Dear design office,

We install light cranes in glass workshops. Our customers still turn heavy panes by hand on the hook, and we want a lifter that does it for them: a vacuum glass lifter with powered tilt and powered rotation. We would take 60 a year, each fitted to one customer's site.

It must carry 360 kg. The smallest pane is 1.1 x 0.8 m and the largest 3.2 x 2.4 m. Operators place the lifter by eye, so expect the pane's middle to be 50 mm off. It has to go through 90 degrees, flat to upright, within 30 s, and turn without end, a half turn within 20 s. No corner of the largest pane may move faster than 0.5 m/s. If power fails the pane must stay where it is, and stay held for five minutes.

Work is indoors, with wet glass and grinding grit, under EN 13155: at the alarm vacuum the grip must be at least twice the upright pane's weight. One cup losing its seal must not drop the pane. Plan for 20,000 lifts.

The hoist is rated 500 kg, so the lifter may weigh 120 kg at most. Headroom is short: with the pane flat, the glass may hang no more than 1,050 mm below the hook. The operator guides the load by hand from at least 0.85 m in front of the hook, and may lean on whatever he holds with 300 N.

We supply the control box and the pump set, which stay on the crane column. You get 230 V single-phase behind a 10 A breaker, and vacuum on an 8 mm hose: -80 kPa in work, alarm at -60 kPa. Leads and hose must unplug at the lifter.

We can pay about 6,000 euros each, without pump set and control box.

Regards,
Crane projects

The designer's answer:

**Holding the glass**

The pane weighs 360 x 9.81 = 3,532 N. Upright, it hangs on friction alone, which I take as 0.5 for dry glass. Twice the weight at -60 kPa needs 2 x 3,532 / (0.5 x 60,000) = 0.235 m2 of sealed area. Two cups would do it, each sealing 387 mm, but if one fails the pane hangs on a single cup far off its middle. Six smaller cups need more valves and hoses for the same grip. I choose four, 342 mm across with a sealed circle of 324 mm. Each pulls 6.6 kN at -80 kPa.

They stand on a rectangle of 620 x 358 mm, so the outside is 962 x 700 mm. That just fits the smallest pane when it is 50 mm off.

Each cup is NBR moulded round an aluminium disc and hangs on four sprung screws with 17 mm of travel. A non-return valve in each cup keeps its vacuum if the line or another lip fails. A 0.75 l tank with its own inlet valve covers a lost supply hose.

The arms are 50 x 25 x 3 mm tube. With the pane off its middle, a cup carries up to 1.2 kN, 238 mm beyond the hub plate's rim: 286 N m on 3,050 mm3, or 94 MPa. Solid bars would add about 9 kg for the four, and the tube also houses the hoses.

**Where to put the tilt axis**

Upright, the pane's weight acts at its distance from the tilt axis, so that distance sets the drive. A yoke above the rotation bearings would put the axis at least 260 mm above the lips. With the cups hanging 12 mm out and half a 19 mm pane, that makes 282 mm and 996 N m. Instead I let the two axes cross: the bearing barrel carries a trunnion on each side and hangs in a fork of two legs. The axis is then 169 mm above the lips, and the pane asks 3,532 x 0.19 = 670 N m. The cross and cups add about 35 N m.

A gearbox on the tilt axis would turn at 0.65 rpm, some 2,150:1 from a 1,400 rpm motor: several stages, sized for the whole torque. At 6,000 euros a lifter I prefer one catalogue screw jack pulling on a lever. The 0.37 kW motor gives 2.5 N m; through 12:1 at 0.65 efficiency that is 19.7 N m on the nut. A Tr32 x 6 screw turns it into 19.7 / (0.0145 x 0.203) = 6.7 kN with a thread friction of 0.135.

The lever is 195 mm long. The jack's line passes the axis at 125 mm at the flat end and 128 mm at the upright end, so there is at least 830 N m. A 150 mm lever would leave only 62 mm at the upright end, and 415 N m.

The jack swings on a cradle in front of the left leg, 237 mm above the axis. Its screw runs out between the handle's booms. Standing parallel to the leg, the screw would end 708 mm above the tilt axis, higher than the shackle's pin at 625 mm. The price of this place is a side load: the screw is 57 mm inboard of the leg's middle, so the nearer cheek bush takes about 13 kN, or 41 MPa. Greased phosphor bronze stands that at this slow swing.

The legs are 50 x 75 x 6 mm tube. The jack bends the left one by 830 N m one way and 382 N m the other, about 50 MPa together.

**Turning past a vacuum line**

The vacuum must reach a cross that turns without end, so the spindle is hollow, with a rotary union on top and a manifold below. A single worm stage would not do: 2 rpm from 870 rpm is 435:1. I set a 100:1 worm box beside the barrel and add a spur pair of 40 and 172 teeth, module 1.5.

A pane 50 mm off its middle asks 3,532 x 0.05 = 177 N m. The 0.12 kW motor gives about 55 N m at the box and 225 N m at the cross. The motor has six poles because the largest pane's corner is 2 m out: at 2 rpm it moves at 0.43 m/s, while a 1,400 rpm motor would bring it to 0.7 m/s. A worm that cannot be driven backwards would stop a heavy pane dead, so the motor's fan is a flywheel that lets it run down.

The spindle is 42CrMo4, 40 mm thick, in two tapered roller bearings 85 mm apart. The upright pane bends it by 531 N m at the lower row, 85 MPa, and loads that bearing with about 10 kN. Just below, where the hub's two keyseats weaken it, the stress is about 100 MPa.

**The hook and the handle**

A hanging lifter swings until its weight is under the hook, so the tilt has 5 degrees more than needed at each end. The lug has three holes: the front one levels the empty cups, the rear one suits heavy panes upright.

The handle's two booms are 22 x 4 mm tube. With 300 N at the grip, each carries 150 N x 976 mm on 874 mm3: 167 MPa, and about 23 mm of sag. It is springy but sound: even all 300 N on one boom make 335 MPa, under S355's 355.

**Making sixty a year**

Sixty sets do not pay for casting patterns. Frame and head are S355 tube, laser-cut plate and turned bosses, welded, then bored and faced, because welding pulls the bearing seats and gear seats out of line. Pins, spindle and bushes are turned. The gears are hobbed, with hardened flanks. The pinion guard is printed in PA12, which needs no tool. The cups do earn a mould, at 240 a year. Motors, jack, worm box, bearings, valves and tank are catalogue parts.

The head is built on its own: bearings and spindle, worm box, then the cross. It goes up into the fork, is shimmed sideways and is held by two pins pushed in from outside. Tank, jack and handle follow. Two bolts behind the worm box set the gear mesh. Each motor has a plug on the right leg; the motors' leads and the tank's hose loop on the operator's side, each held by at least one clip. The jack comes off by its two pins.

**Against the brief**

- Payload 360 kg: met by calculation, as twice the load brings the arms to 188 MPa of S355's 355; the proof load is to be tested.
- Smallest pane: met, 962 x 700 mm over the cups, where a pane 50 mm off leaves 1,000 x 700 mm. The cups must then stand square to the pane: a twist of 2 degrees moves one 310 x sin 2 degrees = 11 mm over the edge, past the 9 mm outside its sealed circle. It leaks, and the operator has to set the lifter down again.
- Grip at the alarm: met on dry glass only, for the upright pane at a friction of 0.5, with 2.8 overall and just over 2.4 on the most loaded cup with the pane 50 mm off. Near 63 degrees, where pull and slip add up, it is 2.5 overall and about 2.1 on that cup. Cups of 315 mm, sealing 297 mm, would leave that one at about 1.8. So the cups are as large as the smallest pane allows, 800 - 100 - 358 = 342 mm, of which 324 mm seal: 1.8 x 324² / 297² = 2.1. On wet glass it is missed: handbooks give 0.2 to 0.3, so at most 2.8 x 0.3 / 0.5 = 1.7. Before release the pads need a material tested at 0.5 x 2 / 2.1 = 0.48 or more on wet glass, for the most loaded cup, or the pane a rest under its lower edge.
- One cup lost: met by calculation on dry glass, at the same friction. The worst of the other three carries at most 1.93 kN against 3.30 kN of friction at -80 kPa. Wet, only 1.3 to 2.0 kN are left, so this too hangs on better pads or a rest.
- Held for five minutes: to be tested, as it depends on leakage.
- Tilt: 100 degrees in 26 s, met. Plumb on the hook is missed for the heaviest panes: by the lug's rear hole up to about 180 kg hang plumb, while 360 kg hangs at an estimated 87 degrees and needs some 150 N on the handle. By that hole the empty cups hang about 12 degrees off level, so the operator has to press them flat or move the shackle. A lug hole 625 x tan 3 degrees = 33 mm further back would hang 360 kg plumb, but with only 42 mm between glass and hook line; before release I have to ask the buyer whether his hook allows that or the push will do.
- Rotation: endless, half a turn in 15 s, met. The corner moves at 0.43 m/s, or 0.50 with the motor unloaded near 1,000 rpm. Tilting meanwhile makes that √(0.50² + 0.19²) = 0.53 m/s, missed: the buyer must be asked for a control box that runs one motor at a time. An upright pane that reaches above the hook passes only about 75 mm behind the hook's centre line when it hangs plumb by the rear hole, so the room for the hook block is to be tested on site. A block that comes too near must give way to a slimmer one before any glass is lifted. The largest pane's corner also rises up to 2,000 + 50 - 625 = 1,425 mm above the shackle's pin, so at each fitting the hoist's upper limit is set to keep the pin at least 1,500 mm below hoist and beam. That takes 1,500 + 625 + 2,050 = 4,175 mm from the floor to the underside of hoist and beam, still to be agreed for each site.
- Staying put: the screw's lead angle of 3.8 degrees is well under its friction angle. Both drives are to be tested under load.
- Hook to the pane's underside: about 930 mm, met.
- Mass: 95 kg estimated, to be weighed.
- Handle: about 960 mm in front of the hook at the least, and 300 N carried, met.
- Supply: met; the motors draw 3.9 A together, and the tilt motor 12 A for a moment as it starts. The leads unplug at the right leg, and the hose at the tank, by a quick-release coupling; a union nut there would need a spanner.
- 20,000 lifts: to be tested. The cup springs see 40,000 full strokes. The free-standing cup screws bend at each turn of an upright pane, by up to 252 N x 28 mm on 26.5 mm3 of thread, or 266 MPa each way. That may crack them before 20,000 turns, so their life must be worked out and thicker ones drawn if it falls short. I would renew them with the cups.
- Wet and grit: missed at the jack, the rest to be tested. The barrel has lip seals, but the jack screw is bare and the wheel's teeth are guarded only at the mesh. Both need cleaning and grease. Grit also wears the jack's nut, which alone holds the pane's tilt, so before release the jack must have a safety nut and a covered screw; the length they take is to be worked out.
- Price: not costed, which must be done before release. Catalogue drives, sawn and laser-cut weldments and the printed guard serve it.

There is one vacuum circuit. That suits a workshop; work on a building site would need a second holding device. The changes named above are not in the model yet: it still has the bare jack screw without a safety nut, the lug's three holes, the M8 cup screws and the plain NBR pads.

design.py (build123d, millimetres) builds the pieces and their assembly, and ends with product, the parts list, where each made piece names the folder of its shop programs. Its other words: bodies: what moves as one, the first standing still; joins: how the copies of a body hold; joints: a tree, each at 0 in the pose drawn; holds_by: the pair that keeps a setting, or hand, or load; stops: copies that meet at the end of a range; loops: pins that close a linkage; couples: gears, screws, belts and cables; springs: their two ends; cables: drawn only; order: each copy with the way it comes from, and how far; show: about six seconds of the product at work; stands: false if it is held, hung or bolted down; mounted: what a wall, door or bench holds; slack: loose by nature, but captive; carries: the load of its use; yearly: how many are made in a year; spec: the ratings, loads, sizes and flows of such a product; drives: what moves each axis; tools: tool points with their payload; unit: two parts of one bought reducer or screw. Part 1 of 3:

FILE: design.py
"""Motorized vacuum glass lifter: four cups, 360 kg, powered tilt through 90 degrees and endless powered rotation.

A forked hanger hangs from the crane. A screw jack on its left leg tilts the head; a worm box and a spur pair on the head turn the
cross of arms. The vacuum comes from a reserve tank on the right leg, down the hollow spindle and inside the arms to a holding valve on
each cup. The control box and the pump set are units of their own: their leads end at plugs on the right leg, their hose at the tank.
"""
import math

from build123d import *


TILT_Z = 169  # tilt axis above the cups' lips
LEAN = 23  # the hanger leans back from the spindle's axis
SPIN = 10.5  # the cross's long axis from the tilt axis
TILT_RANGE = (-28, 72)  # 90 degrees from flat to upright, and 5 more at each end for the hanger's swing on the hook
PAYLOAD = 360

# Fits
WELD_GAP, RAW_GAP = 0.3, 0.5  # on a diameter, where a seat is welded; against the raw face of a tube
RUN = 0.05  # off a shaft that turns in a bush
SLIP = 0.03  # off a shaft that is pushed home by hand
BUSH_PRESS, BUSH_CLOSING = 0.06, 0.08  # on a bush's outside; on its bore, which closes as it is pressed in
LEAD = 0.5  # lead-in chamfer
WELD_BEVEL = 8  # at 45 degrees, for the groove welds of cradle ear and lever
PITCH = {3: 0.5, 4: 0.7, 5: 0.8, 6: 1, 8: 1.25, 10: 1.5}
CLEAR = {3: 3.4, 4: 4.5, 5: 5.5, 6: 6.6, 8: 9, 10: 11}
SINK = {5: 11.2, 8: 18}  # for ISO 10642 heads
G18 = (9.73, 0.907, 8.8)  # ISO 228 G1/8: diameter, pitch, tap drill
G14 = (13.16, 1.337, 11.8)  # ISO 228 G1/4

# Hanger: z runs up the legs from the tilt axis, -y is the operator's side
TUBE_W, TUBE_D, TUBE_R = 50, 75, 7
TUBE_WALL = 6  # one diameter of thread for the handle's screws
LEG_X = 112
HANGER_TOP, HANGER_FOOT = 579, -45
FORK_IN, FORK_OUT, FRONT = LEG_X - TUBE_W / 2, LEG_X + TUBE_W / 2, -TUBE_D / 2
BAR_Z = HANGER_TOP - TUBE_W / 2
LUG_T, LUG_Z, LUG_HOLE = 12, 625, 21
LUG_HOLES = (-60, -16, 50)  # the hook's place sets how the pane hangs: the rear hole is for a heavy pane upright
LUG_FRONT, LUG_BACK, LUG_TOP, LUG_TOE = -92, 76, 658, 537
SHACKLE_FALL, SHACKLE_SLIDE = 25, 7
SHELF_W, SHELF_D, SHELF_T, SHELF_Z, SHELF_Y = 145, 150, 5, 80, -27
BOSS_D, BOSS_BEVEL = 60, 2
PIVOT_D, PIVOT_END, SPIGOT_D = 30, 52, 20
CAP_D, CAP_T, CAP_PCD, CAP_THREAD = 72, 5, 45, 10
BUSH_D, BUSH_FLANGE_D = 36, 44  # greased bronze bushes
PIVOT_BUSH, CHEEK_BUSH = (35, 2.5), (11.5, 1.5)  # length and flange
SIDE_SHIM = (42, 2)  # DIN 988 packs of up to 4, chosen to leave the head 0.5 of play a side in the welded fork
CHEEK_T, CHEEK_R, CHEEK_UP, CHEEK_DOWN, CHEEK_WEB = 10, 32, 57, 53, 3
CRADLE_Y, CRADLE_Z = -72, 237  # the cradle's pin
SENSOR_X, SENSOR_Y, SENSOR_FACE, SENSOR_THREAD = 66, 15, 45, (12, 1)  # limit switches, 2.6 from the cam on their axes
SENSOR_SET, SENSOR_NUT = 3, (18, 6)  # each slides in its slot, and is set to stop the tilt before the hard stop
BRACKET_Z, BRACKET_T, BRACKET_W, BRACKET_L = 62, 12, 72, 36  # its front edge is the hard stop at the flat end
SPLITTER_Z, SPLITTER, SPLITTER_PORT, SPLITTER_SCREWS = 180, (44, 24, 20), 12, (20, 17)  # the block; its ports' axes off the leg; its screws
SOCKET_ZS, SOCKET_SCREWS, SOCKET_FLANGE = (165, 40), 30, (40, 4)  # for the tilt motor and for the turn motor
SOCKET_BODY, SOCKET_GLAND = (23, 28, 28), (14, 36)  # the gland's axis off the leg, and its nose
EARTH_Z, EARTH_STACK = 99, (0.6, 0.8)  # toothed washer and ring lug on bare steel
CLIP_REACH, CLIP_H, CLIP_T = 17, 5.7, 2  # a P-clip's eye from its screw and over its seat; its foot
TANK_D, TANK_WALL, TANK_AT, TANK_SPAN = 70, 1.5, (179, 20), (-25, 205)  # 0.75 l
TANK_FOOT, TANK_SCREWS, TANK_SOCKET = 3, [(-23, z) for z in (60, 167)], 14
INLET_Z, GAUGE_Z, OUTLET_Z = 186, 148, 112  # the tank's ports face the operator

# Handle
HANDLE_Z, HANDLE_REACH, POST_L = 385, 1021, 427
HANDLE_D = 22
HANDLE_WALL = 4
PAD_W, PAD_H, PAD_T, PAD_SCREWS = 46, 72, 8, (28, 54)
BOOM_RUNGS, POST_RUNGS = (810, 990), (77, 414)  # from the legs' middle, and from the booms
BOOM_L = HANDLE_REACH + FRONT - PAD_T
RUNG_SHORT, VENT_D = 5, 3  # a rung's horns end this far from the side tube's axis
PLUG_HEAD, PLUG_L = 3, 6

# Head
BARREL_D, BARREL_Z, BARREL_L = 86, 110, 122
BARREL_BORE = 60
BEARING_BORE, BEARING_D, BEARING_W = 40, 68, 19  # tapered roller bearing 32008 X
BARREL_SEAT = BEARING_D - 0.03  # N7
SEAL_W = 8
SEAT_L = SEAL_W + 1 + BEARING_W
COVER_T, COVER_HOLE, COVER_PCD, COVER_TURN, COVER_THREAD = 3, 47, 77, 55, 9
TRUNNION_D, TRUNNION_ROOT, TRUNNION_END = 50, 36, 82
TRUNNION_BORE, TRUNNION_SEAT = 25, 34  # the bush's seat ends short of the barrel
LEVER_T, LEVER_KNEE, LEVER_BROW = 12, (70, 37), (58, 4)  # the brow: where it leaves the trunnion, and its height
LEVER_HEEL = (-90, 10)
LEVER_L, LEVER_RISE, LEVER_R, LEVER_EYE = 195, 2, 20, 20
CAM_R, CAM_T, CAM_RING = 45, 12, 33  # both limit switches see its rim until the tilt reaches an end
HORN_TOP, HORN_TIP, HORN_HEEL = 76, 24, (-86, 10)  # the cam's horn bears the jack's stall force
OVERRUN = 1.5  # it meets the switch bracket so many degrees past the flat end
DECK_W, DECK_T, DECK_Z, DECK_END = 96, 15, 129, 278
DECK_FACED, DECK_SEAT = 13, (95, 247)  # the worm box's seat is faced after welding, square to the bearings: what is left, from and to
DECK_ROOT, DECK_TAPER, MESH_SET = 24, 65, 1  # the worm box slides 1 each way to set the mesh
DECK_HOLE, DECK_RECESS = 40, (70.2, 3)  # for the pinion shaft; for the worm box's register
STAY_R, STAY_T, STAY_W, STAY_BEND, STAY_FOOT, STAY_SLOT = 25, 2, 26, 3, 44, 13.5  # keeps the rotary union from turning
GUARD_R, GUARD_T, GUARD_H, GUARD_FLOOR = 33.5, 3, 49.5, (2.5, 36)  # inside radius, wall, depth under the deck; the floor's thickness and end
GUARD_REACH, GUARD_WING = 29, (50, 18, 8)  # where the walls meet the wheel; the wings over it: end, from and to under the deck
GUARD_FLANGE, GUARD_SCREWS = (36, 58, 5), [(x, -50) for x in (-10, 10)]
RIB_W, RIB_H, RIB_T, RIB_Y = 65, 21, 5, 43  # closes the guard over the wheel
STOP_T, STOP_H, STOP_BOLTS, STOP_BOLT_Z, STOP_BOLT_L = 10, 20, 64, 10, 45

# Rotation drive
MODULE, WHEEL_TEETH, WHEEL_W, BACKLASH = 1.5, 172, 20, 0.08
PINION_TEETH, PINION_W, PINION_BORE = 40, 22, 25
CENTRES = MODULE * (WHEEL_TEETH + PINION_TEETH) / 2
BOX_W, BOX_BACK, BOX_NOSE, BOX_T, BOX_CENTRES = 120, 60, 84, 85, 50  # NMRV 050
BOX_FACE, BOX_HUB, BOX_BORE, BOX_REGISTER, BOX_PCD, BOX_INPUT = 43.5, 46, 25, 70, 85, 80
BOX_RATIO = 100
BOX_Z = DECK_Z + DECK_FACED + BOX_FACE
COLLAR_D, END_WASHER_D, END_WASHER_T, SHAFT_THREAD = 32, 34, 6, 17
PINION_KEY, BOX_KEY, HUB_KEY = (8, 7, 18), (8, 7, 56), (12, 8, 40)  # DIN 6885 A: width, height, length; the hub has two
PINION_KEY_Z = -10  # from the shaft's shoulder

# Spindle and cross
ARM_W, ARM_H, ARM_WALL, ARM_R, ARM_Z = 50, 25, 3, 4, 46
ARM_ROOT, SLEEVE_D, SLEEVE_L = 66, 14, ARM_H - 2 * ARM_WALL - 0.3  # a sleeve round each bolt slides into the raw tube and keeps it from crushing
ARM_END, ARM_SPREAD, CUP_R, ARM_BOLTS = 408, 30, 358, 62
ARM_ANGLES = (ARM_SPREAD, 180 - ARM_SPREAD, 180 + ARM_SPREAD, -ARM_SPREAD)
HUB_D, HUB_T, HUB_Z = 240, 15, ARM_Z + ARM_H
HUB_BOSS_D, HUB_NOSE_D, HUB_PCD = 70, 55, 190
HUB_FACED, HUB_SEAT = 13, 150  # outside this diameter the plate is faced after welding, square to the bore
WHEEL_Z = HUB_Z + HUB_FACED
WHEEL_RECESS, WHEEL_THREAD = (160, 8, 2), 14  # underneath, clear of the hub's weld: diameter, depth, corner
PINION_Z = WHEEL_Z - (PINION_W - WHEEL_W) / 2
LOWER_RACE, UPPER_RACE = BARREL_Z + SEAT_L - BEARING_W, BARREL_Z + BARREL_L - SEAT_L + BEARING_W
SPINDLE_HEAD_D, SPINDLE_TOP = 45, 238
SPINDLE_Z, SPINDLE_BORE, SPINDLE_THREAD_L, SPINDLE_PITCH = 58, 10, 13, 1.5  # M40 x 1.5 for a KM8 nut
SPINDLE_RELIEF, TAB_SLOT = (37.6, 4), (6, 2.6)
SPINDLE_SEAT, SPINDLE_SLIDE = BEARING_BORE + 0.01, BEARING_BORE - 0.02  # k6 under the upper cone alone; g6 below, where spacer, lower cone and hub slide on
HUB_KEY_Z = 97
SPACER_D, SPACER_BORE = 46, 40.2  # DIN 5418 shoulder for the 32008 X, clear of its cage; the wider shims lie between two spacers
BEARING_SHIM = (50, 0.5)  # a DIN 988 pack sets the preload: 0.5 for bearings of nominal width, 1.15 for the widest pair
TAB_T, NUT_T = 1.25, 9
MANIFOLD_D, MANIFOLD_T, MANIFOLD_SCREWS, MANIFOLD_THREAD, MANIFOLD_GROOVE = 50, 20, 27, 12, (12, 17.6, 1.5)
SWIVEL_H, SWIVEL_REACH, SWIVEL_TURN = 27, 32, COVER_TURN - 90  # the rotary union points to the operator's side, away from the cross

# Cups
CUP_D, CUP_SHOULDER, CUP_DISC, CUP_H, LIP_T = 342, 230, 174, 22, 1  # the widest that the smallest pane allows when it is 50 off
CORE_D, CORE_Z, CORE_STEP = 210, 5, 3
PORT_R, PORT_D, PORT_H = 76, 18, 23
ELBOW_REACH, ELBOW_H, ELBOW_TURN = 23, 14, 65
SCREEN_D, SCREEN_T, SCREEN_SEAT, SCREEN_LIP = 16, 2, 16.2, 15  # the screen snaps in behind the rubber
STAR_T, STAR_BODY, STAR_EAR, GUIDE_PITCH = 10, (84, 88), 26, 112
STAR_Z = ARM_Z - STAR_T
GUIDE_D, GUIDE_L, GUIDE_IN, GUIDE_NUT = 8, 50, 12, (13, 4)  # class 12.9 screws, locked in the core by thin nuts; the plain shank runs in the bush
GUIDE_BUSH, GUIDE_HOLE, GUIDE_LIP = (8.4, 14, 5), 10, 2  # a polyurethane bush under the lip of each ear gives, so that all four screws bear
GUIDE_TOP = CUP_H - GUIDE_IN + GUIDE_L
SPRING_D, SPRING_WIRE, SPRING_COILS, SPRING_FREE = 12.5, 0.8, 5.25, 32  # each set-down runs them through their whole stroke
SPRING_Z = CUP_H + GUIDE_NUT[1]
SPRING_L = ARM_Z - GUIDE_LIP - GUIDE_BUSH[2] - SPRING_Z
WASHER_T = 1.6

# Tilt drive: z runs up the screw from the cradle's pin, the motor lies toward -y
SCREW_X = -55
SCREW_D, SCREW_PITCH, SCREW_TOP, SCREW_STUB = 32, 6, 243, (25, 14)  # Tr32 x 6
JACK_RATIO = 12
JACK_BORE = SCREW_D + 0.1  # the screw runs through wheel and guide
EAR_T, EAR_R, EAR_W = 25, 25, 58  # it has 1 of float a side, to line the screw up with the lever
CRADLE_T, CRADLE_TOP, CRADLE_W, CRADLE_ROUND = 12, 46, 108, 5
CRADLE_SPAN, CRADLE_HOLE = (-LEG_X - SCREW_X - EAR_T / 2, 94), 34  # the clevis lands round the hole, as the hard stop at the upright end
PIN_HEAD, PIN_PLAY = (38, 3), 1
PIN_FLAT, SET_SCREW_ANGLE = (1.5, 12), 200  # the ear's set screw faces the operator
JACK_BOLTS = [(x, y) for x in (-45, 80) for y in (-41.5, 41.5)]
JACK_FOOT, JACK_D, JACK_H, JACK_COVER, JACK_GUIDE = 18, 98, 94, 10, 135
JACK_WORM, JACK_INPUT = (42, 52), 92  # the worm's x and z above the foot; the motor flange's face
JACK_PLUG = (58, 24, 83)
CLEVIS_SIDE, CLEVIS_L, CLEVIS_NOSE, CLEVIS_SLOT, CLEVIS_THROAT = 32, 96, 18, 15, 72
CLEVIS_TAPPED = 28
CLEVIS_THREAD, CLEVIS_PIN_D, DOWEL_D, DOWEL_DOWN = (20, 1.5, 18.5), 16, 6, 12  # the screw is cross-drilled through the tightened clevis
CLEVIS_HEAD, CLEVIS_GROOVE, CLEVIS_TIP = (22, 4), (12, 1.35), 3  # groove for a DIN 6799 12 clip

# IEC B5 motors: flange, bolt circle, spigot, shaft, key, radius over the fins, lengths to the cowl and over it, seat and start of the terminal box
FRAME_71 = dict(flange=160, pcd=130, spigot=110, shaft=(14, 30), key=5, fins=67, cowl=(169, 238), box=(61, 32), bearing=(15, 35, 11), fin_pitch=10, rpm=1400)
FRAME_63 = dict(flange=140, pcd=115, spigot=95, shaft=(11, 23), key=4, fins=60, cowl=(165, 216), box=(56, 28), bearing=(12, 32, 10), fin_pitch=9, rpm=870)
# The fan's disc, which on the turn motor is an iron flywheel; the frame's tapped pads that carry clips: angle, z, and the clip's turn
FRAME_71.update(disc=(52, 2), pads=[(180, -110, 90)])
FRAME_63.update(disc=(52, 12), pads=[(270, -75, -90), (0, -133, 0)])
FLANGE_T, FIN_START, MOTOR_NECK, PAD_THREAD = 9, 25, 36, 10
TIE_RODS = (36, 144, 216, 324)
TERMINAL_L, TERMINAL_W, TERMINAL_SEAM, TERMINAL_NOTCH = 116, 136, 22, (56, 20)

UP, DOWN = (Align.CENTER, Align.CENTER, Align.MIN), (Align.CENTER, Align.CENTER, Align.MAX)


def polar(r, angle):
    return r * math.cos(math.radians(angle)), r * math.sin(math.radians(angle))


def section(*corners):
    """Half a round piece, as (radius, z), to revolve about z."""
    with BuildSketch(Plane.XZ) as half:
        Polygon(*corners, align=None)
    return half.sketch


def drilled(d, depth):
    Cylinder(d / 2, depth, align=DOWN, mode=Mode.SUBTRACT)


def tapped(d, depth):
    """A blind metric thread, with two pitches of tap drill under it."""
    drilled(d, depth)
    drilled(round(d - PITCH[d], 1), depth + 2 * PITCH[d])


def rims(part, d):
    """The round edges of that diameter."""
    return [e for e in part.edges().filter_by(GeomType.CIRCLE) if abs(2 * e.radius - d) < 1e-3]


def tangent(point, centre, r, side):
    """Where a line from the point touches the circle."""
    way = Vector(*point) - Vector(*centre)
    x, y = polar(r, math.degrees(math.atan2(way.Y, way.X) + side * math.acos(r / way.length)))
    return centre[0] + x, centre[1] + y


def box_tube(plane, w, h, r, wall):
    with BuildSketch(plane) as tube:
        RectangleRounded(w, h, r)
        RectangleRounded(w - 2 * wall, h - 2 * wall, r - wall, mode=Mode.SUBTRACT)
    return tube.sketch


def keyway(bore, key):
    """The slot in a hub, toward +x."""
    with BuildSketch() as slot:
        Rectangle(keyway_top(bore, key), key[0], align=(Align.MIN, Align.CENTER))
    return slot.sketch


def keyseat_floor(bore, key):
    return bore / 2 - {8: 4, 12: 5}[key[0]]


def keyway_top(bore, key):
    return keyseat_floor(bore, key) + key[1] + 0.3


def keyseat(bore, key, z):
    """The slot in a shaft, on its +x side."""
    with BuildSketch(Plane.YZ.offset(keyseat_floor(bore, key))) as slot:
        with Locations((0, z)):
            SlotOverall(key[2], key[0], rotation=90)
    return slot.sketch


def spur(teeth):
    """Involute teeth at 20 degrees, one of them on +x."""
    pitch_r, angle = MODULE * teeth / 2, math.radians(20)
    base, tip, root = pitch_r * math.cos(angle), pitch_r + MODULE, pitch_r - 1.25 * MODULE
    involute = lambda a: math.tan(a) - a
    half = lambda r: math.degrees((math.pi * MODULE / 2 - BACKLASH) / (2 * pitch_r) + involute(angle) - involute(math.acos(min(base / r, 1))))
    radii = [root + (tip - root) * k / 4 for k in range(5)]
    with BuildSketch() as wheel:
        with BuildLine():
            for k in range(teeth):
                at, step = 360 * k / teeth, 360 / teeth
                Spline(*[polar(r, at - half(r)) for r in radii])
                ThreePointArc(polar(tip, at - half(tip)), polar(tip, at), polar(tip, at + half(tip)))
                Spline(*[polar(r, at + half(r)) for r in reversed(radii)])
                ThreePointArc(polar(root, at + half(root)), polar(root, at + step / 2), polar(root, at + step - half(root)))
        make_face()
    return wheel.sketch


# ---------------------------------------------------------------- hanger

def leg(side):
    """A leg with its mitre, the seat of the pivot boss and the handle's threads; side is -1 for the left one."""
    with BuildPart() as part:
        extrude(box_tube(Plane.XY.offset(HANGER_FOOT), TUBE_W, TUBE_D, TUBE_R, TUBE_WALL), HANGER_TOP - HANGER_FOOT + 1)
        split(bisect_by=Plane((0, 0, BAR_Z), z_dir=(-side, 0, 1)), keep=Keep.BOTTOM)
        with Locations(Plane.YZ):
            Hole((BOSS_D + WELD_GAP) / 2)
        with Locations(Plane((0, FRONT, HANDLE_Z), x_dir=(1, 0, 0), z_dir=(0, -1, 0))), GridLocations(*PAD_SCREWS, 2, 2):
            drilled(6, TUBE_WALL + 1)
    return part.part


def make_left_leg():
    return leg(-1)


FRONT_THREADS = [*[(3, x * SOCKET_SCREWS / 2, z) for z in SOCKET_ZS for x in (-1, 1)], (5, 0, EARTH_Z), (5, 0, OUTLET_Z + CLIP_REACH)]
SPLITTER_THREADS = [(y * SPLITTER_SCREWS[0] / 2, SPLITTER_Z + SPLITTER_SCREWS[1]) for y in (-1, 1)]


def make_right_leg():
    """It carries the plugs, the earth screw and the tank."""
    with BuildPart() as part:
        add(leg(1))
        for d, x, z in FRONT_THREADS:
            with Locations(Plane((x, FRONT, z), z_dir=(0, -1, 0))):
                drilled(d, TUBE_WALL + 1)
        with Locations(Plane.YZ.offset(TUBE_W / 2)), Locations(*TANK_SCREWS):
            drilled(6, TUBE_WALL + 1)
        with Locations(*[Plane((-TUBE_W / 2, y, z), z_dir=(-1, 0, 0)) for y, z in SPLITTER_THREADS]):
            drilled(4, TUBE_WALL + 1)
    return part.part


def make_top_bar():
    with BuildPart() as part:
        extrude(box_tube(Plane.YZ, TUBE_D, TUBE_W, TUBE_R, TUBE_WALL), FORK_OUT + 1, both=True)
        for side in (-1, 1):
            split(bisect_by=Plane((side * LEG_X, 0, 0), z_dir=(side, 0, -1)), keep=Keep.BOTTOM)
    return part.part


def make_lug():
    """It straddles the top bar. Its x is the hanger's y; the origin is level with the holes."""
    top, bar, toe, jaw = LUG_TOP - LUG_Z, HANGER_TOP - LUG_Z, LUG_TOE - LUG_Z, TUBE_D / 2 + RAW_GAP
    with BuildPart() as part:
        with BuildSketch() as outline:
            Polygon((-jaw, bar), (jaw, bar), (jaw, toe), (jaw + 5, toe), (LUG_BACK, -25), (LUG_BACK, 7), (LUG_BACK - 26, top),
                    (LUG_FRONT + 20, top), (LUG_FRONT, top - 16), (LUG_FRONT, bar), (-jaw - 5, toe), (-jaw, toe), align=None)
            fillet([v for v in outline.vertices() if abs(v.X) > jaw + 6], 5)
            fillet([v for v in outline.vertices() if abs(v.Y - bar) < 1e-3 and abs(v.X) < jaw + 1], TUBE_R - 1)
            with Locations(*[(y, 0) for y in LUG_HOLES]):
                Circle(LUG_HOLE / 2, mode=Mode.SUBTRACT)
        extrude(amount=LUG_T)
    return part.part


def make_pivot_boss():
    with BuildPart() as part:
        Cylinder(BOSS_D / 2, TUBE_W, align=UP)
        Hole(PIVOT_D / 2)
        chamfer(rims(part, BOSS_D), BOSS_BEVEL)
        chamfer(rims(part, PIVOT_D), LEAD)
        with Locations((0, 0, TUBE_W)), PolarLocations(CAP_PCD / 2, 4, 45):
            tapped(5, CAP_THREAD)
    return part.part


def make_pivot_pin():
    with BuildPart() as part:
        Cylinder((PIVOT_D - RUN) / 2, FORK_OUT - PIVOT_END, align=DOWN)
        chamfer(part.edges().filter_by(GeomType.CIRCLE).sort_by(Axis.Z)[0], 1)
        Cylinder((SPIGOT_D - WELD_GAP) / 2, CAP_T, align=UP)
        chamfer(part.edges().filter_by(GeomType.CIRCLE).sort_by(Axis.Z)[-1], BOSS_BEVEL)
    return part.part


def make_pivot_cap():
    with BuildPart() as part:
        Cylinder(CAP_D / 2, CAP_T, align=UP)
        Hole(SPIGOT_D / 2)
        with Locations((0, 0, CAP_T)), PolarLocations(CAP_PCD / 2, 4, 45):
            CounterSinkHole(CLEAR[5] / 2, SINK[5] / 2, counter_sink_angle=90)
    return part.part


def make_cheek():
    """Its x is the hanger's y; the origin is the cradle's pin."""
    base = FRONT - CRADLE_Y
    upper, lower = (base - CHEEK_WEB, CHEEK_UP), (base - CHEEK_WEB, -CHEEK_DOWN)
    with BuildPart() as part:
        with BuildSketch():
            with BuildLine():
                Polyline(tangent(lower, (0, 0), CHEEK_R, -1), lower, (base, -CHEEK_DOWN), (base, CHEEK_UP), upper, tangent(upper, (0, 0), CHEEK_R, 1))
                ThreePointArc(tangent(upper, (0, 0), CHEEK_R, 1), (-CHEEK_R, 0), tangent(lower, (0, 0), CHEEK_R, -1))
            make_face()
        extrude(amount=CHEEK_T, dir=(0, 0, 1))
        Hole(BUSH_D / 2)
    return part.part


def make_cheek_web():
    """It lies on the leg and spaces the cheeks; the origin is level with the cradle's pin."""
    with BuildPart() as part:
        with Locations((0, -CHEEK_DOWN)):
            Box(TUBE_W - 2 * CHEEK_T, CHEEK_UP + CHEEK_DOWN, CHEEK_WEB, align=(Align.CENTER, Align.MIN, Align.MIN))
    return part.part


def make_shelf():
    """A plain rest for the pendant."""
    with BuildPart() as part:
        with BuildSketch():
            RectangleRounded(SHELF_W, SHELF_D, 2)
        extrude(amount=SHELF_T)
    return part.part


def make_switch_bracket():
    """The origin lies between the two limit switches."""
    with BuildPart() as part:
        with BuildSketch() as outline:
            with Locations((FORK_IN - SENSOR_X, 0)):
                Rectangle(BRACKET_L, BRACKET_W, align=(Align.MAX, Align.CENTER))
            fillet(outline.vertices().group_by(Axis.X)[0], 5)
            with GridLocations(0, 2 * SENSOR_Y, 1, 2):
                SlotCenterToCenter(2 * SENSOR_SET, SENSOR_THREAD[0] + 0.5, rotation=90, mode=Mode.SUBTRACT)
        extrude(amount=BRACKET_T)
    return part.part


def flanged_bush(length, flange):
    """The flange stands on z = 0, the sleeve points down."""
    with BuildPart() as part:
        Cylinder((BUSH_D + BUSH_PRESS) / 2, length - flange, align=DOWN)
        chamfer(part.edges().filter_by(GeomType.CIRCLE).sort_by(Axis.Z)[0], LEAD)
        Cylinder(BUSH_FLANGE_D / 2, flange, align=UP)
        Hole((PIVOT_D + BUSH_CLOSING) / 2)
        chamfer(rims(part, PIVOT_D + BUSH_CLOSING), LEAD)
    return part.part


def make_pivot_bush():
    return flanged_bush(*PIVOT_BUSH)


def make_cheek_bush():
    return flanged_bush(*CHEEK_BUSH)


# ---------------------------------------------------------------- handle

def handle_tube(length):
    """From a square end at z = 0 to a mitre that is longest toward +x."""
    with BuildPart() as part:
        Cylinder(HANDLE_D / 2, length + HANDLE_D, align=UP)
        Hole(HANDLE_D / 2 - HANDLE_WALL)
        split(bisect_by=Plane((0, 0, length), z_dir=(-1, 0, 1)), keep=Keep.BOTTOM)
    return part.part


def make_boom():
    return handle_tube(BOOM_L)


def make_post():
    return handle_tube(POST_L)


def make_rung():
    with BuildPart() as part:
        with Locations(Plane.YZ):
            Cylinder(HANDLE_D / 2, 2 * (LEG_X - RUNG_SHORT))
            Hole(HANDLE_D / 2 - HANDLE_WALL)
        with GridLocations(2 * LEG_X, 0, 2, 1):
            Hole((HANDLE_D + WELD_GAP) / 2)
        with Locations((0, 0, HANDLE_D / 2)):
            drilled(VENT_D, HANDLE_WALL + 1)
    return part.part


def make_post_plug():
    with BuildPart() as part:
        Cylinder(HANDLE_D / 2, PLUG_HEAD, align=DOWN)
        chamfer(part.edges().filter_by(GeomType.CIRCLE).sort_by(Axis.Z)[0], 2)
        Cylinder((HANDLE_D - RAW_GAP) / 2 - HANDLE_WALL, PLUG_L, align=UP)
        chamfer(part.edges().filter_by(GeomType.CIRCLE).sort_by(Axis.Z)[-1], LEAD)
    return part.part


def make_handle_plate():
    with BuildPart() as part:
        with BuildSketch():
            RectangleRounded(PAD_W, PAD_H, 2)
            with GridLocations(*PAD_SCREWS, 2, 2):
                Circle(CLEAR[6] / 2, mode=Mode.SUBTRACT)
            Circle(CLEAR[6] / 2, mode=Mode.SUBTRACT)  # vents the boom
        extrude(amount=PAD_T)
    return part.part


# ---------------------------------------------------------------- cradle and clevis

def make_cradle_plate():
    """The origin is on the screw's axis."""
    with BuildPart() as part:
        with BuildSketch():
            with Locations((sum(CRADLE_SPAN) / 2, 0)):
                RectangleRounded(CRADLE_SPAN[1] - CRADLE_SPAN[0], CRADLE_W, 3)
            Circle(CRADLE_HOLE / 2, mode=Mode.SUBTRACT)
        extrude(amount=CRADLE_T)
        with BuildSketch(Plane.XZ):
            with Locations((CRADLE_SPAN[0] + CRADLE_ROUND, CRADLE_T - CRADLE_ROUND)):
                Rectangle(CRADLE_ROUND + 1, CRADLE_ROUND + 1, align=(Align.MAX, Align.MIN))
                Circle(CRADLE_ROUND, mode=Mode.SUBTRACT)
        extrude(amount=CRADLE_W, both=True, mode=Mode.SUBTRACT)
        with Locations(*JACK_BOLTS):
            Hole(10 / 2)
    return part.part


EAR_TOP = CRADLE_TOP - CRADLE_T


def ear_outline():
    right, left = (EAR_W / 2, EAR_TOP), (-EAR_W / 2, EAR_TOP)
    with BuildSketch() as outline:
        with BuildLine():
            Polyline(tangent(right, (0, 0), EAR_R, -1), right, left, tangent(left, (0, 0), EAR_R, 1))
            ThreePointArc(tangent(left, (0, 0), EAR_R, 1), (0, -EAR_R), tangent(right, (0, 0), EAR_R, -1))
        make_face()
    return outline.sketch


def make_cradle_ear():
    """Both welds lie in its bevels, so that no bead stands out toward the cheeks."""
    with BuildPart() as part:
        extrude(ear_outline(), EAR_T, dir=(0, 0, 1))
        chamfer(part.edges().filter_by(Axis.X).group_by(Axis.Y)[-1], WELD_BEVEL)
        Hole(PIVOT_D / 2)
        with Locations(Plane((0, 0, EAR_T / 2), z_dir=(*polar(1, SET_SCREW_ANGLE), 0)).offset(EAR_R)):
            drilled(8, EAR_R)
    return part.part


PIN_ENDS = (-TUBE_W / 2 - PIN_PLAY - PIN_HEAD[1], TUBE_W / 2)


def make_cradle_pin():
    """The origin is the middle of the ear."""
    with BuildPart() as part:
        with Locations((0, 0, PIN_ENDS[0])):
            Cylinder(PIN_HEAD[0] / 2, PIN_HEAD[1], align=UP)
            Cylinder((PIVOT_D - SLIP) / 2, PIN_ENDS[1] - PIN_ENDS[0], align=UP)
        ends = part.edges().filter_by(GeomType.CIRCLE).sort_by(Axis.Z)
        chamfer([ends[0], ends[-1]], 1)
        with Locations((PIVOT_D / 2 - PIN_FLAT[0], 0, 0)):
            Box(PIVOT_D, PIVOT_D, PIN_FLAT[1], align=(Align.MIN, Align.CENTER, Align.CENTER), mode=Mode.SUBTRACT)
    return part.part


def make_clevis():
    """The origin is the pin, which lies along x."""
    with BuildPart() as part:
        with BuildSketch(Plane.YZ):
            with Locations((0, -CLEVIS_NOSE)):
                Rectangle(CLEVIS_SIDE, CLEVIS_L + CLEVIS_NOSE, align=(Align.CENTER, Align.MIN))
        extrude(amount=CLEVIS_SIDE / 2, both=True)
        with BuildSketch(Plane.XZ):
            SlotOverall(2 * CLEVIS_THROAT, CLEVIS_SLOT, rotation=90)
        extrude(amount=CLEVIS_SIDE, both=True, mode=Mode.SUBTRACT)
        with Locations((0, 0, CLEVIS_L)):
            drilled(CLEVIS_THREAD[0], CLEVIS_TAPPED)
            drilled(CLEVIS_THREAD[2], CLEVIS_TAPPED + 2 * CLEVIS_THREAD[1])
        with Locations(Plane.YZ):
            Hole(CLEVIS_PIN_D / 2)
            with Locations((0, CLEVIS_L - DOWEL_DOWN)):
                Hole(DOWEL_D / 2)
    return part.part


CLEVIS_GRIP = CLEVIS_SIDE + 0.3
CLEVIS_PIN_L = CLEVIS_GRIP + CLEVIS_GROOVE[1] + CLEVIS_TIP


def make_clevis_pin():
    with BuildPart() as part:
        Cylinder(CLEVIS_HEAD[0] / 2, CLEVIS_HEAD[1], align=DOWN)
        Cylinder((CLEVIS_PIN_D - RUN) / 2, CLEVIS_PIN_L, align=UP)
        ends = part.edges().filter_by(GeomType.CIRCLE).sort_by(Axis.Z)
        chamfer([ends[0], ends[-1]], 1)
        r, z = CLEVIS_GROOVE[0] / 2, CLEVIS_GRIP
        revolve(section((r, z), (CLEVIS_PIN_D, z), (CLEVIS_PIN_D, z + CLEVIS_GROOVE[1]), (r, z + CLEVIS_GROOVE[1])), Axis.Z, mode=Mode.SUBTRACT)
    return part.part


# ---------------------------------------------------------------- head

def make_barrel():
    with BuildPart() as part:
        Cylinder(BARREL_D / 2, BARREL_L, align=UP)
        Hole(BARREL_BORE / 2)
        with Locations((0, 0, SEAT_L), (0, 0, BARREL_L)):
            drilled(BARREL_SEAT, SEAT_L)
        mouths = ShapeList(rims(part, BARREL_SEAT)).sort_by(Axis.Z)
        chamfer([mouths[0], mouths[-1], *rims(part, BARREL_D)], LEAD)
        with Locations((0, 0, BARREL_L)), PolarLocations(COVER_PCD / 2, 4, COVER_TURN):
            tapped(4, COVER_THREAD)
    return part.part


def make_barrel_cover():
    with BuildPart() as part:
        with BuildSketch():
            Circle(BARREL_D / 2)
            Circle(COVER_HOLE / 2, mode=Mode.SUBTRACT)
            with PolarLocations(COVER_PCD / 2, 4, COVER_TURN):
                Circle(CLEAR[4] / 2, mode=Mode.SUBTRACT)
        extrude(amount=COVER_T)
    return part.part


def make_trunnion():
    """Along x from the spindle's axis, saddled to the barrel."""
    with BuildPart() as part:
        with Locations(Plane.YZ.offset(TRUNNION_ROOT)):
            Cylinder(TRUNNION_D / 2, TRUNNION_END - TRUNNION_ROOT, align=UP)
            Hole(TRUNNION_BORE / 2)
        with Locations(Plane.YZ.offset(TRUNNION_END)):
            drilled(BUSH_D, TRUNNION_SEAT)
        chamfer(part.edges().filter_by(GeomType.CIRCLE).group_by(Axis.X)[-1], LEAD)
        Hole((BARREL_D + WELD_GAP) / 2)
    return part.part


LEVER_PIN = polar(LEVER_L, LEVER_RISE)
SADDLE_R = (TRUNNION_D + WELD_GAP) / 2


def lever_outline():
    upper, lower = polar(SADDLE_R, LEVER_BROW[0]), polar(SADDLE_R, LEVER_HEEL[0])
    brow, heel = (upper[0], upper[1] + LEVER_BROW[1]), (lower[0], lower[1] - LEVER_HEEL[1])
    with BuildSketch() as outline:
        with BuildLine():
            ThreePointArc(upper, (SADDLE_R, 0), lower)
            Polyline(lower, heel, tangent(heel, LEVER_PIN, LEVER_R, 1))
            ThreePointArc(tangent(heel, LEVER_PIN, LEVER_R, 1), (LEVER_PIN[0] + LEVER_R, LEVER_PIN[1]), tangent(LEVER_KNEE, LEVER_PIN, LEVER_R, -1))
            Polyline(tangent(LEVER_KNEE, LEVER_PIN, LEVER_R, -1), LEVER_KNEE, brow, upper)
        make_face()
        fillet(outline.vertices().sort_by(Axis.Y)[-1], 60)
    return outline.sketch


def make_lever():
    """The origin is the tilt axis; its x is the head's y. It is welded from its outboard face, z = 0, where the torch has room."""
    with BuildPart() as part:
        extrude(lever_outline(), LEVER_T, dir=(0, 0, 1))
        revolve(section((0, 0), (SADDLE_R + WELD_BEVEL, 0), (SADDLE_R - 1, WELD_BEVEL + 1), (0, WELD_BEVEL + 1)), Axis.Z, mode=Mode.SUBTRACT)
        with Locations(LEVER_PIN):
            Hole(LEVER_EYE / 2)
    return part.part


def make_lever_bush():
    with BuildPart() as part:
        Cylinder((LEVER_EYE + BUSH_PRESS) / 2, LEVER_T, align=UP)
        Hole((CLEVIS_PIN_D + BUSH_CLOSING) / 2)
        chamfer(part.edges().filter_by(GeomType.CIRCLE), LEAD)
    return part.part


SENSOR_ANGLE = math.degrees(math.asin(SENSOR_Y / CAM_R))
CAM_SPAN = (90 - SENSOR_ANGLE - LEAN - TILT_RANGE[1], 90 + SENSOR_ANGLE - LEAN - TILT_RANGE[0])


def make_limit_cam():
    """A ring on the right trunnion, with a rim for the limit switches and a horn for the hard stop. Its x is the head's y."""
    face = -BRACKET_W / 2
    with BuildPart() as part:
        with BuildSketch():
            Circle(CAM_R)
            Polygon((0, 0), *[polar(3 * CAM_R, a) for a in (CAM_SPAN[0], sum(CAM_SPAN) / 2, CAM_SPAN[1])], align=None, mode=Mode.INTERSECT)
            Circle(CAM_RING)
            with Locations(Rot(0, 0, OVERRUN - LEAN - TILT_RANGE[0])):
                Polygon((0, 0), (-SADDLE_R / 2, SADDLE_R), (face, CAM_RING + 7), (face, HORN_TOP), (face - HORN_TIP, HORN_TOP), HORN_HEEL, tangent(HORN_HEEL, (0, 0), CAM_RING - 1, 1), align=None)
            Circle(SADDLE_R, mode=Mode.SUBTRACT)
        extrude(amount=CAM_T, dir=(0, 0, 1))
    return part.part


STAY_HEEL, STAY_SCREWS = STAY_R + STAY_T + STAY_BEND, [(COVER_PCD / 2, 0), (0, COVER_PCD / 2)]
STAY_EYE = SPINDLE_TOP + SWIVEL_H - BARREL_Z - BARREL_L - COVER_T
STAY_H = STAY_EYE + 7


def stay_foot():
    side, inner, knee = STAY_W / 2, STAY_HEEL + 3, STAY_W / 2 + 5
    with BuildSketch() as foot:
        Polygon((STAY_HEEL, -side), (STAY_FOOT, -side), (STAY_FOOT, knee), (knee, STAY_FOOT), (-6, STAY_FOOT), (-6, inner), (knee - 3, inner), (STAY_HEEL, knee), align=None)
        fillet([v for v in foot.vertices() if v.X != STAY_HEEL], 3)
        with Locations(*STAY_SCREWS):
            Circle(CLEAR[4] / 2, mode=Mode.SUBTRACT)
    return foot.sketch


def make_swivel_stay():
    """Two of the cover's screws hold it; its fork stands round the union's outlet. The origin is the spindle's axis."""
    with BuildPart() as part:
        extrude(stay_foot(), STAY_T)
        with BuildSketch(Plane.XZ) as upright:
            Polygon((STAY_R, 0), (STAY_HEEL + 1, 0), (STAY_HEEL + 1, STAY_T), (STAY_R + STAY_T, STAY_T), (STAY_R + STAY_T, STAY_H), (STAY_R, STAY_H), align=None)
            fillet(upright.vertices().sort_by_distance((STAY_R + STAY_T, STAY_T, 0))[0], STAY_BEND)
            fillet(upright.vertices().sort_by_distance((STAY_R, 0, 0))[0], STAY_BEND + STAY_T)
        extrude(amount=STAY_W / 2, both=True)
        with BuildSketch(Plane.YZ):
            with Locations((0, STAY_H)):
                SlotCenterToCenter(2 * (STAY_H - STAY_EYE + 1), STAY_SLOT, rotation=90)
        extrude(amount=STAY_HEEL, mode=Mode.SUBTRACT)
    return part.part


BOX_SCREWS = [polar(BOX_PCD / 2, a) for a in range(45, 360, 90)]
DECK_THREADS = [(x, y - CENTRES) for x, y in GUARD_SCREWS]


def make_gear_deck():
    """The origin is the spindle's axis."""
    half = DECK_W / 2
    with BuildPart() as part:
        with BuildSketch():
            Polygon((-half + 8, -DECK_ROOT), (-half, -DECK_TAPER), (-half, -DECK_END + STOP_T), (half, -DECK_END + STOP_T), (half, -DECK_TAPER), (half - 8, -DECK_ROOT), align=None)
            Circle((BARREL_D + WELD_GAP) / 2, mode=Mode.SUBTRACT)
            with Locations((0, -CENTRES)):
                Circle(DECK_HOLE / 2, mode=Mode.SUBTRACT)
                with Locations(*BOX_SCREWS):
                    SlotCenterToCenter(2 * MESH_SET, CLEAR[8], rotation=90, mode=Mode.SUBTRACT)
        extrude(amount=DECK_T, dir=(0, 0, 1))
        with Locations((0, -DECK_SEAT[0], DECK_FACED)):
            Box(DECK_W, DECK_SEAT[1] - DECK_SEAT[0], DECK_T, align=(Align.CENTER, Align.MAX, Align.MIN), mode=Mode.SUBTRACT)
        with BuildSketch(Plane.XY.offset(DECK_FACED)):
            with Locations((0, -CENTRES)):
                SlotCenterToCenter(2 * MESH_SET, DECK_RECESS[0], rotation=90)
        extrude(amount=-DECK_RECESS[1], mode=Mode.SUBTRACT)
        with Locations(*DECK_THREADS):
            Hole(5 / 2)
    return part.part


def make_deck_rib():
    with BuildPart() as part:
        Box(RIB_W, RIB_H, RIB_T, align=(Align.CENTER, Align.MAX, Align.MIN))
    return part.part


def make_pinion_guard():
    """It keeps fingers out of the mesh, and clears the deck's bolts. The origin is the pinion's axis, under the deck."""
    (wing, low, high), (floor, floor_end), (width, length, thickness), outer = GUARD_WING, GUARD_FLOOR, GUARD_FLANGE, GUARD_R + GUARD_T
    onward = (Align.CENTER, Align.MIN, Align.MIN)
    with BuildPart() as part:
        with Locations((0, -length, -thickness)):
            Box(width, length, thickness, align=onward)
        fillet(part.edges().filter_by(Axis.Z).group_by(Axis.Y)[0], 6)
        for r, z, mode in ((outer, -GUARD_H, Mode.ADD), (GUARD_R, floor - GUARD_H, Mode.SUBTRACT)):
            with BuildSketch(Plane.XY.offset(z)):
                Circle(r)
                Rectangle(2 * r, wing, align=onward[:2])
            extrude(amount=-z, mode=mode)
        with Locations((0, GUARD_REACH, floor - GUARD_H), (0, floor_end, -GUARD_H)):
            Box(2 * outer, wing, GUARD_H - floor - low, align=onward, mode=Mode.SUBTRACT)
        with Locations(*[(side * (width / 2 + outer), 0, 0) for side in (-1, 1)]):
            Box(2 * outer, 2 * wing, high, align=DOWN, mode=Mode.SUBTRACT)
        Hole(END_WASHER_D / 2 + 2 * MESH_SET)
        with Locations(*GUARD_SCREWS):
            drilled(CLEAR[5], thickness)
    return part.part


def make_jacking_bar():
    """It stands across the deck's end; the origin is level with the worm box's seat."""
    with BuildPart() as part:
        with BuildSketch():
            with Locations((0, -DECK_FACED)):
                RectangleRounded(DECK_W, DECK_FACED + STOP_H, 2, align=(Align.CENTER, Align.MIN))
        extrude(amount=STOP_T)
        with Locations((0, STOP_BOLT_Z)), GridLocations(STOP_BOLTS, 0, 2, 1):
            Hole(8 / 2)
    return part.part


def make_pinion():
    with BuildPart() as part:
        extrude(spur(PINION_TEETH), PINION_W, dir=(0, 0, 1))
        Hole(PINION_BORE / 2)
        chamfer(rims(part, PINION_BORE), LEAD)
        extrude(keyway(PINION_BORE, PINION_KEY), PINION_W, mode=Mode.SUBTRACT)
    return part.part


COLLAR_L = BOX_Z - BOX_HUB - PINION_Z - PINION_W
SHAFT_ENDS = (-PINION_W + 1, COLLAR_L + 2 * BOX_HUB - 1)  # each end stops short, so that its washer clamps
SHAFT_KEYS = ((PINION_BORE, PINION_KEY, PINION_KEY_Z), (BOX_BORE, BOX_KEY, COLLAR_L + BOX_HUB))


def make_pinion_shaft():
    """z = 0 is the shoulder on the pinion."""
    with BuildPart() as part:
        Cylinder((PINION_BORE - SLIP) / 2, -SHAFT_ENDS[0], align=DOWN)
        Cylinder((BOX_BORE - SLIP) / 2, SHAFT_ENDS[1], align=UP)
        ends = part.edges().filter_by(GeomType.CIRCLE).sort_by(Axis.Z)
        chamfer([ends[0], ends[-1]], LEAD)
        Cylinder(COLLAR_D / 2, COLLAR_L, align=UP)
        for bore, key, z in SHAFT_KEYS:
            extrude(keyseat(bore, key, z), key[1], mode=Mode.SUBTRACT)
        with Locations(Plane((0, 0, SHAFT_ENDS[0]), z_dir=(0, 0, -1)), Plane.XY.offset(SHAFT_ENDS[1])):
            tapped(8, SHAFT_THREAD)
    return part.part


def make_end_washer():
    with BuildPart() as part:
        Cylinder(END_WASHER_D / 2, END_WASHER_T, align=UP)
        with Locations((0, 0, END_WASHER_T)):
            CounterSinkHole(CLEAR[8] / 2, SINK[8] / 2, counter_sink_angle=90)
    return part.part


# ---------------------------------------------------------------- spindle and cross

SPINDLE_L, SPINDLE_SHOULDER = SPINDLE_TOP - SPINDLE_Z, UPPER_RACE - SPINDLE_Z
SPINDLE_STEP = SPINDLE_SHOULDER - BEARING_W - 1
SPINDLE_PORT = 12  # G1/4 for the swivel
HUB_KEY_TURNS = (0, 180)

def make_spindle():
    """It hangs by its head on the upper bearing; the bore carries the vacuum."""
    with BuildPart() as part:
        r, relief, slide, seat, head = BEARING_BORE / 2, SPINDLE_RELIEF[0] / 2, SPINDLE_SLIDE / 2, SPINDLE_SEAT / 2, SPINDLE_HEAD_D / 2
        run_out = SPINDLE_THREAD_L + SPINDLE_RELIEF[1]
        revolve(section((0, 0), (r - 1, 0), (r, 1), (r, SPINDLE_THREAD_L), (relief, SPINDLE_THREAD_L), (relief, run_out), (slide, run_out), (slide, SPINDLE_STEP - 1), (seat, SPINDLE_STEP),
                        (seat, SPINDLE_SHOULDER), (head, SPINDLE_SHOULDER), (head, SPINDLE_L - 1), (head - 1, SPINDLE_L), (0, SPINDLE_L)), Axis.Z)
        Hole(SPINDLE_BORE / 2)
        with Locations((0, 0, SPINDLE_L)):
            drilled(G14[0], SPINDLE_PORT)
            drilled(G14[2], SPINDLE_PORT + 4)
        for turn in HUB_KEY_TURNS:
            extrude(keyseat(BEARING_BORE, HUB_KEY, HUB_KEY_Z - SPINDLE_Z).rotate(Axis.Z, turn), HUB_KEY[1], mode=Mode.SUBTRACT)
        with BuildSketch(Plane.YZ.offset(r - TAB_SLOT[1])):
            SlotCenterToCenter(2 * (SPINDLE_THREAD_L + 1), TAB_SLOT[0], rotation=90)
        extrude(amount=TAB_SLOT[0], mode=Mode.SUBTRACT)
        with Locations(Plane(z_dir=(0, 0, -1), origin=(0, 0, 0), x_dir=(1, 0, 0))), GridLocations(0, MANIFOLD_SCREWS, 1, 2):
            tapped(5, MANIFOLD_THREAD)
    return part.part


SPACER_L = (UPPER_RACE - LOWER_RACE - 2 * BEARING_W - BEARING_SHIM[1]) / 2


def make_bearing_spacer():
    with BuildPart() as part:
        Cylinder(SPACER_D / 2, SPACER_L, align=UP)
        Hole(SPACER_BORE / 2)
        chamfer(part.edges().filter_by(GeomType.CIRCLE), LEAD)
    return part.part


HUB_BOSS_L, HUB_STEP = LOWER_RACE - HUB_Z, HUB_FACED + WHEEL_W


def make_hub_boss():
    """It pilots the wheel; the lower seal runs on its nose."""
    with BuildPart() as part:
        r, nose = (HUB_BOSS_D - RUN) / 2, HUB_NOSE_D / 2
        revolve(section((0, 0), (r - BOSS_BEVEL, 0), (r, BOSS_BEVEL), (r, HUB_STEP - 1), (r - 1, HUB_STEP), (nose, HUB_STEP), (nose, HUB_BOSS_L - 1), (nose - LEAD, HUB_BOSS_L), (0, HUB_BOSS_L)), Axis.Z)
        Hole(BEARING_BORE / 2)
        chamfer(rims(part, BEARING_BORE), LEAD)
        for turn in HUB_KEY_TURNS:
            extrude(keyway(BEARING_BORE, HUB_KEY).rotate(Axis.Z, turn), HUB_BOSS_L, mode=Mode.SUBTRACT)
    return part.part


def make_hub_plate():
    with BuildPart() as part:
        Cylinder(HUB_D / 2, HUB_FACED, align=UP)
        Cylinder(HUB_SEAT / 2, HUB_T, align=UP)
        Hole((HUB_BOSS_D + WELD_GAP) / 2)
        with PolarLocations(HUB_PCD / 2, 6):
            Hole(CLEAR[8] / 2)
    return part.part


def make_wheel():
    with BuildPart() as part:
        extrude(spur(WHEEL_TEETH), WHEEL_W, dir=(0, 0, 1))
        Cylinder(WHEEL_RECESS[0] / 2, WHEEL_RECESS[1], align=UP, mode=Mode.SUBTRACT)
        fillet(ShapeList(rims(part, WHEEL_RECESS[0])).sort_by(Axis.Z)[-1], WHEEL_RECESS[2])
        Hole(HUB_BOSS_D / 2)
        chamfer(rims(part, HUB_BOSS_D), LEAD)
        with Locations(Plane(z_dir=(0, 0, -1), origin=(0, 0, 0), x_dir=(1, 0, 0))), PolarLocations(HUB_PCD / 2, 6):
            tapped(8, WHEEL_THREAD)
    return part.part


def make_arm():
    """The origin lies over the cup's middle."""
    with BuildPart() as part:
        extrude(box_tube(Plane.YZ.offset(ARM_ROOT - CUP_R), ARM_W, ARM_H, ARM_R, ARM_WALL), ARM_END - ARM_ROOT)
        with GridLocations(ARM_BOLTS, 0, 2, 1):
            Hole(CLEAR[8] / 2)
    return part.part


def make_arm_sleeve():
    with BuildPart() as part:
        Cylinder(SLEEVE_D / 2, SLEEVE_L, align=UP)
        Hole(CLEAR[8] / 2)
    return part.part


MANIFOLD_PORT, MANIFOLD_WELL, MANIFOLD_WAY = 10, 14, 5  # depths of the G1/8 threads and of the middle bore; the ways between them


def make_manifold():
    with BuildPart() as part:
        Cylinder(MANIFOLD_D / 2, MANIFOLD_T, align=DOWN)
        chamfer(part.edges().filter_by(GeomType.CIRCLE), LEAD)
        drilled(SPINDLE_BORE, MANIFOLD_WELL)
        inner, outer, depth = MANIFOLD_GROOVE[0] / 2, MANIFOLD_GROOVE[1] / 2, MANIFOLD_GROOVE[2]
        revolve(section((inner, 0), (inner, -depth), (outer, -depth), (outer, 0)), Axis.Z, mode=Mode.SUBTRACT)
        with GridLocations(0, MANIFOLD_SCREWS, 1, 2):
            Hole(CLEAR[5] / 2)
        with Locations(*[Plane((0, 0, -MANIFOLD_T / 2), z_dir=(*polar(1, a), 0)).offset(MANIFOLD_D / 2) for a in ARM_ANGLES]):
            drilled(G18[0], MANIFOLD_PORT)
            drilled(G18[2], MANIFOLD_PORT + 2 * G18[1])
            drilled(MANIFOLD_WAY, MANIFOLD_D / 2 - 2)
    return part.part


# ---------------------------------------------------------------- cups

def make_cup_plate():
    with BuildPart() as part:
        with BuildSketch() as outline:
            Rectangle(*STAR_BODY)
            for angle in (45, -45):
                SlotCenterToCenter(GUIDE_PITCH * math.sqrt(2), STAR_EAR, rotation=angle)
            fillet([v for v in outline.vertices() if math.hypot(v.X, v.Y) < GUIDE_PITCH / 2], 5)
        extrude(amount=STAR_T)
        with GridLocations(GUIDE_PITCH, GUIDE_PITCH, 2, 2):
            Hole(GUIDE_HOLE / 2)
            Cylinder(GUIDE_BUSH[1] / 2, STAR_T - GUIDE_LIP, align=UP, mode=Mode.SUBTRACT)
        with GridLocations(ARM_BOLTS, 0, 2, 1):
            Hole(CLEAR[8] / 2)
    return part.part


def core_blank():
    """The core's outside, z = 0 being the cup's lip."""
    return section((0, CORE_Z), (CORE_D / 2 - 1, CORE_Z), (CORE_D / 2, CORE_Z + 1), (CORE_D / 2, CUP_H - CORE_STEP - 1), (CORE_D / 2 - 1, CUP_H - CORE_STEP),
                   (CUP_DISC / 2, CUP_H - CORE_STEP), (CUP_DISC / 2, CUP_H), (0, CUP_H))


GUIDE_THREAD, GUIDE_DRILL, PORT_THREAD = 13.9, (6.8, 15.8), 10  # the screws' holes are blind, with flat floors


def make_cup_core():
    with BuildPart() as part:
        revolve(core_blank(), Axis.Z)
        with Locations((0, 0, CUP_H)), GridLocations(GUIDE_PITCH, GUIDE_PITCH, 2, 2):
            drilled(GUIDE_D, GUIDE_THREAD)
            drilled(*GUIDE_DRILL)
        with Locations((PORT_R, 0, CUP_H)):
            drilled(G14[0], PORT_THREAD)
            Hole(G14[2] / 2)
        with Locations((PORT_R, 0, CORE_Z + SCREEN_T)):
            drilled(SCREEN_SEAT, SCREEN_T)
    return part.part


CUP_FACE, CUP_PADS = 3, (30, 55, 96)  # the face under the core, and the rings of friction pads on it


def make_cup_rubber():
    """Moulded on to the core. The lip seals; under vacuum the glass lies on the pads."""
    lip, shoulder = CUP_D / 2, CUP_SHOULDER / 2
    with BuildPart() as part:
        with BuildSketch(Plane.XZ):
            with BuildLine():
                Polyline((shoulder, 5), (CORE_D / 2 + 2, CUP_FACE), (0, CUP_FACE), (0, CUP_H), (shoulder - 2, CUP_H), (shoulder, CUP_H - 1), (shoulder + 1, CUP_H - 4))
                ThreePointArc((shoulder + 1, CUP_H - 4), (shoulder + 26, 11), (lip - 6, 4))
                ThreePointArc((lip - 6, 4), (lip - 2, 3.3), (lip, LIP_T))
                Polyline((lip, LIP_T), (lip, 0), (lip - 9, 0), (shoulder + 8, 5), (shoulder, 5))
            make_face()
        revolve(axis=Axis.Z)
        for r in CUP_PADS:
            revolve(section((r - 7, CUP_FACE), (r - 6, CUP_FACE - 1.5), (r + 6, CUP_FACE - 1.5), (r + 7, CUP_FACE)), Axis.Z, 330)
        revolve(core_blank(), Axis.Z, mode=Mode.SUBTRACT)
        with Locations((PORT_R, 0, CORE_Z)):
            drilled(SCREEN_LIP, CORE_Z)
    return part.part


def make_cup_spring():
    with BuildPart() as part:
        Cylinder(SPRING_D / 2, SPRING_L, align=UP)
        Hole(SPRING_D / 2 - SPRING_WIRE)
    return part.part


# ---------------------------------------------------------------- bought: standard parts

def hexagon(across, z=0):
    with BuildSketch(Plane.XY.offset(z)) as outline:
        RegularPolygon(across / 2, 6, major_radius=False)
    return outline.sketch


def shank(d, length):
    return section((0, 0), (0, -length), (0.42 * d, -length), (d / 2, 0.08 * d - length), (d / 2, 0))


def make_cap_screw(d, length):
    head, key = {3: (5.5, 2.5), 4: (7, 3), 5: (8.5, 4), 6: (10, 5), 8: (13, 6), 10: (16, 8)}[d]
    with BuildPart() as part:
        Cylinder(head / 2, d, align=UP)
        chamfer(part.edges().filter_by(GeomType.CIRCLE).sort_by(Axis.Z)[-1], d / 12)
        revolve(shank(d, length), Axis.Z)
        extrude(hexagon(key, d), -0.55 * d, mode=Mode.SUBTRACT)
    return part.part


def make_hex_bolt(d, length):
    across, head = {6: (10, 4), 8: (13, 5.3)}[d]
    with BuildPart() as part:
        extrude(hexagon(across), head)
        revolve(shank(d, length), Axis.Z)
    return part.part


def make_sunk_screw(d, length):
    with BuildPart() as part:
        revolve(section((0, 0), (0, -length), (0.42 * d, -length), (d / 2, 0.08 * d - length), (d / 2, -0.62 * d), (1.12 * d, 0)), Axis.Z)
        extrude(hexagon(0.6 * d), -0.4 * d, mode=Mode.SUBTRACT)
    return part.part


def make_button_screw(d, length):
    with BuildPart() as part:
        revolve(section((0, 0), (0.95 * d, 0), (0.95 * d, 0.08 * d), (0.75 * d, 0.35 * d), (0.4 * d, 0.55 * d), (0, 0.55 * d)), Axis.Z)
        revolve(shank(d, length), Axis.Z)
        extrude(hexagon(0.6 * d, 0.55 * d), -0.35 * d, mode=Mode.SUBTRACT)
    return part.part


def make_set_screw(d, length):
    with BuildPart() as part:
        revolve(shank(d, length), Axis.Z)
        extrude(hexagon(d / 2), -0.55 * d, mode=Mode.SUBTRACT)
    return part.part


def make_nut(d, across, height):
    with BuildPart() as part:
        extrude(hexagon(across), height)
        Hole(d / 2)
    return part.part


def make_nylon_nut():
    with BuildPart() as part:
        extrude(hexagon(13), 6.8)
        revolve(section((0, 6.8), (6.1, 6.8), (5.2, 9.2), (0, 9.2)), Axis.Z)
        Hole(8 / 2)
    return part.part


def make_ring(bore, outside, height):
    """A washer, a bearing, a pin or a disc."""
    with BuildPart() as part:
        Cylinder(outside / 2, height, align=UP)
        if bore:
            Hole(bore / 2)
    return part.part


def make_key(key):
    """It stands on x = 0 and lies along z."""
    with BuildPart() as part:
        with BuildSketch(Plane.YZ):
            SlotOverall(key[2], key[0], rotation=90)
        extrude(amount=key[1])
    return part.part


def make_e_clip():
    with BuildPart() as part:
        with BuildSketch():
            Circle(23 / 2)
            Circle(CLEVIS_GROOVE[0] / 2, mode=Mode.SUBTRACT)
            Rectangle(23, 10.5, align=(Align.MIN, Align.CENTER), mode=Mode.SUBTRACT)
        extrude(amount=1.3)
    return part.part


def make_o_ring():
    """12 x 2; its groove squeezes it by a quarter."""
    with BuildPart() as part:
        with BuildSketch(Plane.XZ):
            with Locations((7, 0)):
                Circle(1)
        revolve(axis=Axis.Z)
    return part.part


def make_bearing_cone():
    """Inner ring with its rollers; its back face is z = 0."""
    with BuildPart() as part:
        r = BEARING_BORE / 2
        revolve(section((r + 1, 0), (27, 0), (27, 2.5), (31.6, 4.5), (28.4, 17), (24, 17), (24, BEARING_W), (r, BEARING_W), (r, 1)), Axis.Z)
    return part.part


def make_bearing_cup():
    with BuildPart() as part:
        r = BEARING_D / 2
        revolve(section((31.63, 4.5), (r, 4.5), (r, BEARING_W - 1), (r - 1, BEARING_W), (27.92, BEARING_W)), Axis.Z)
    return part.part


def make_lip_seal(bore, outside):
    """The lip is drawn 0.3 into its shaft."""
    with BuildPart() as part:
        r, big, w = bore / 2, outside / 2, SEAL_W
        revolve(section((r + 1, 0), (big, 0), (big, w), (big - 1.5, w), (big - 1.5, 1.5), (r + 2.5, 1.5), (r + 2.5, w - 2), (r - 0.3, w - 2), (r - 0.3, w - 3)), Axis.Z)
    return part.part
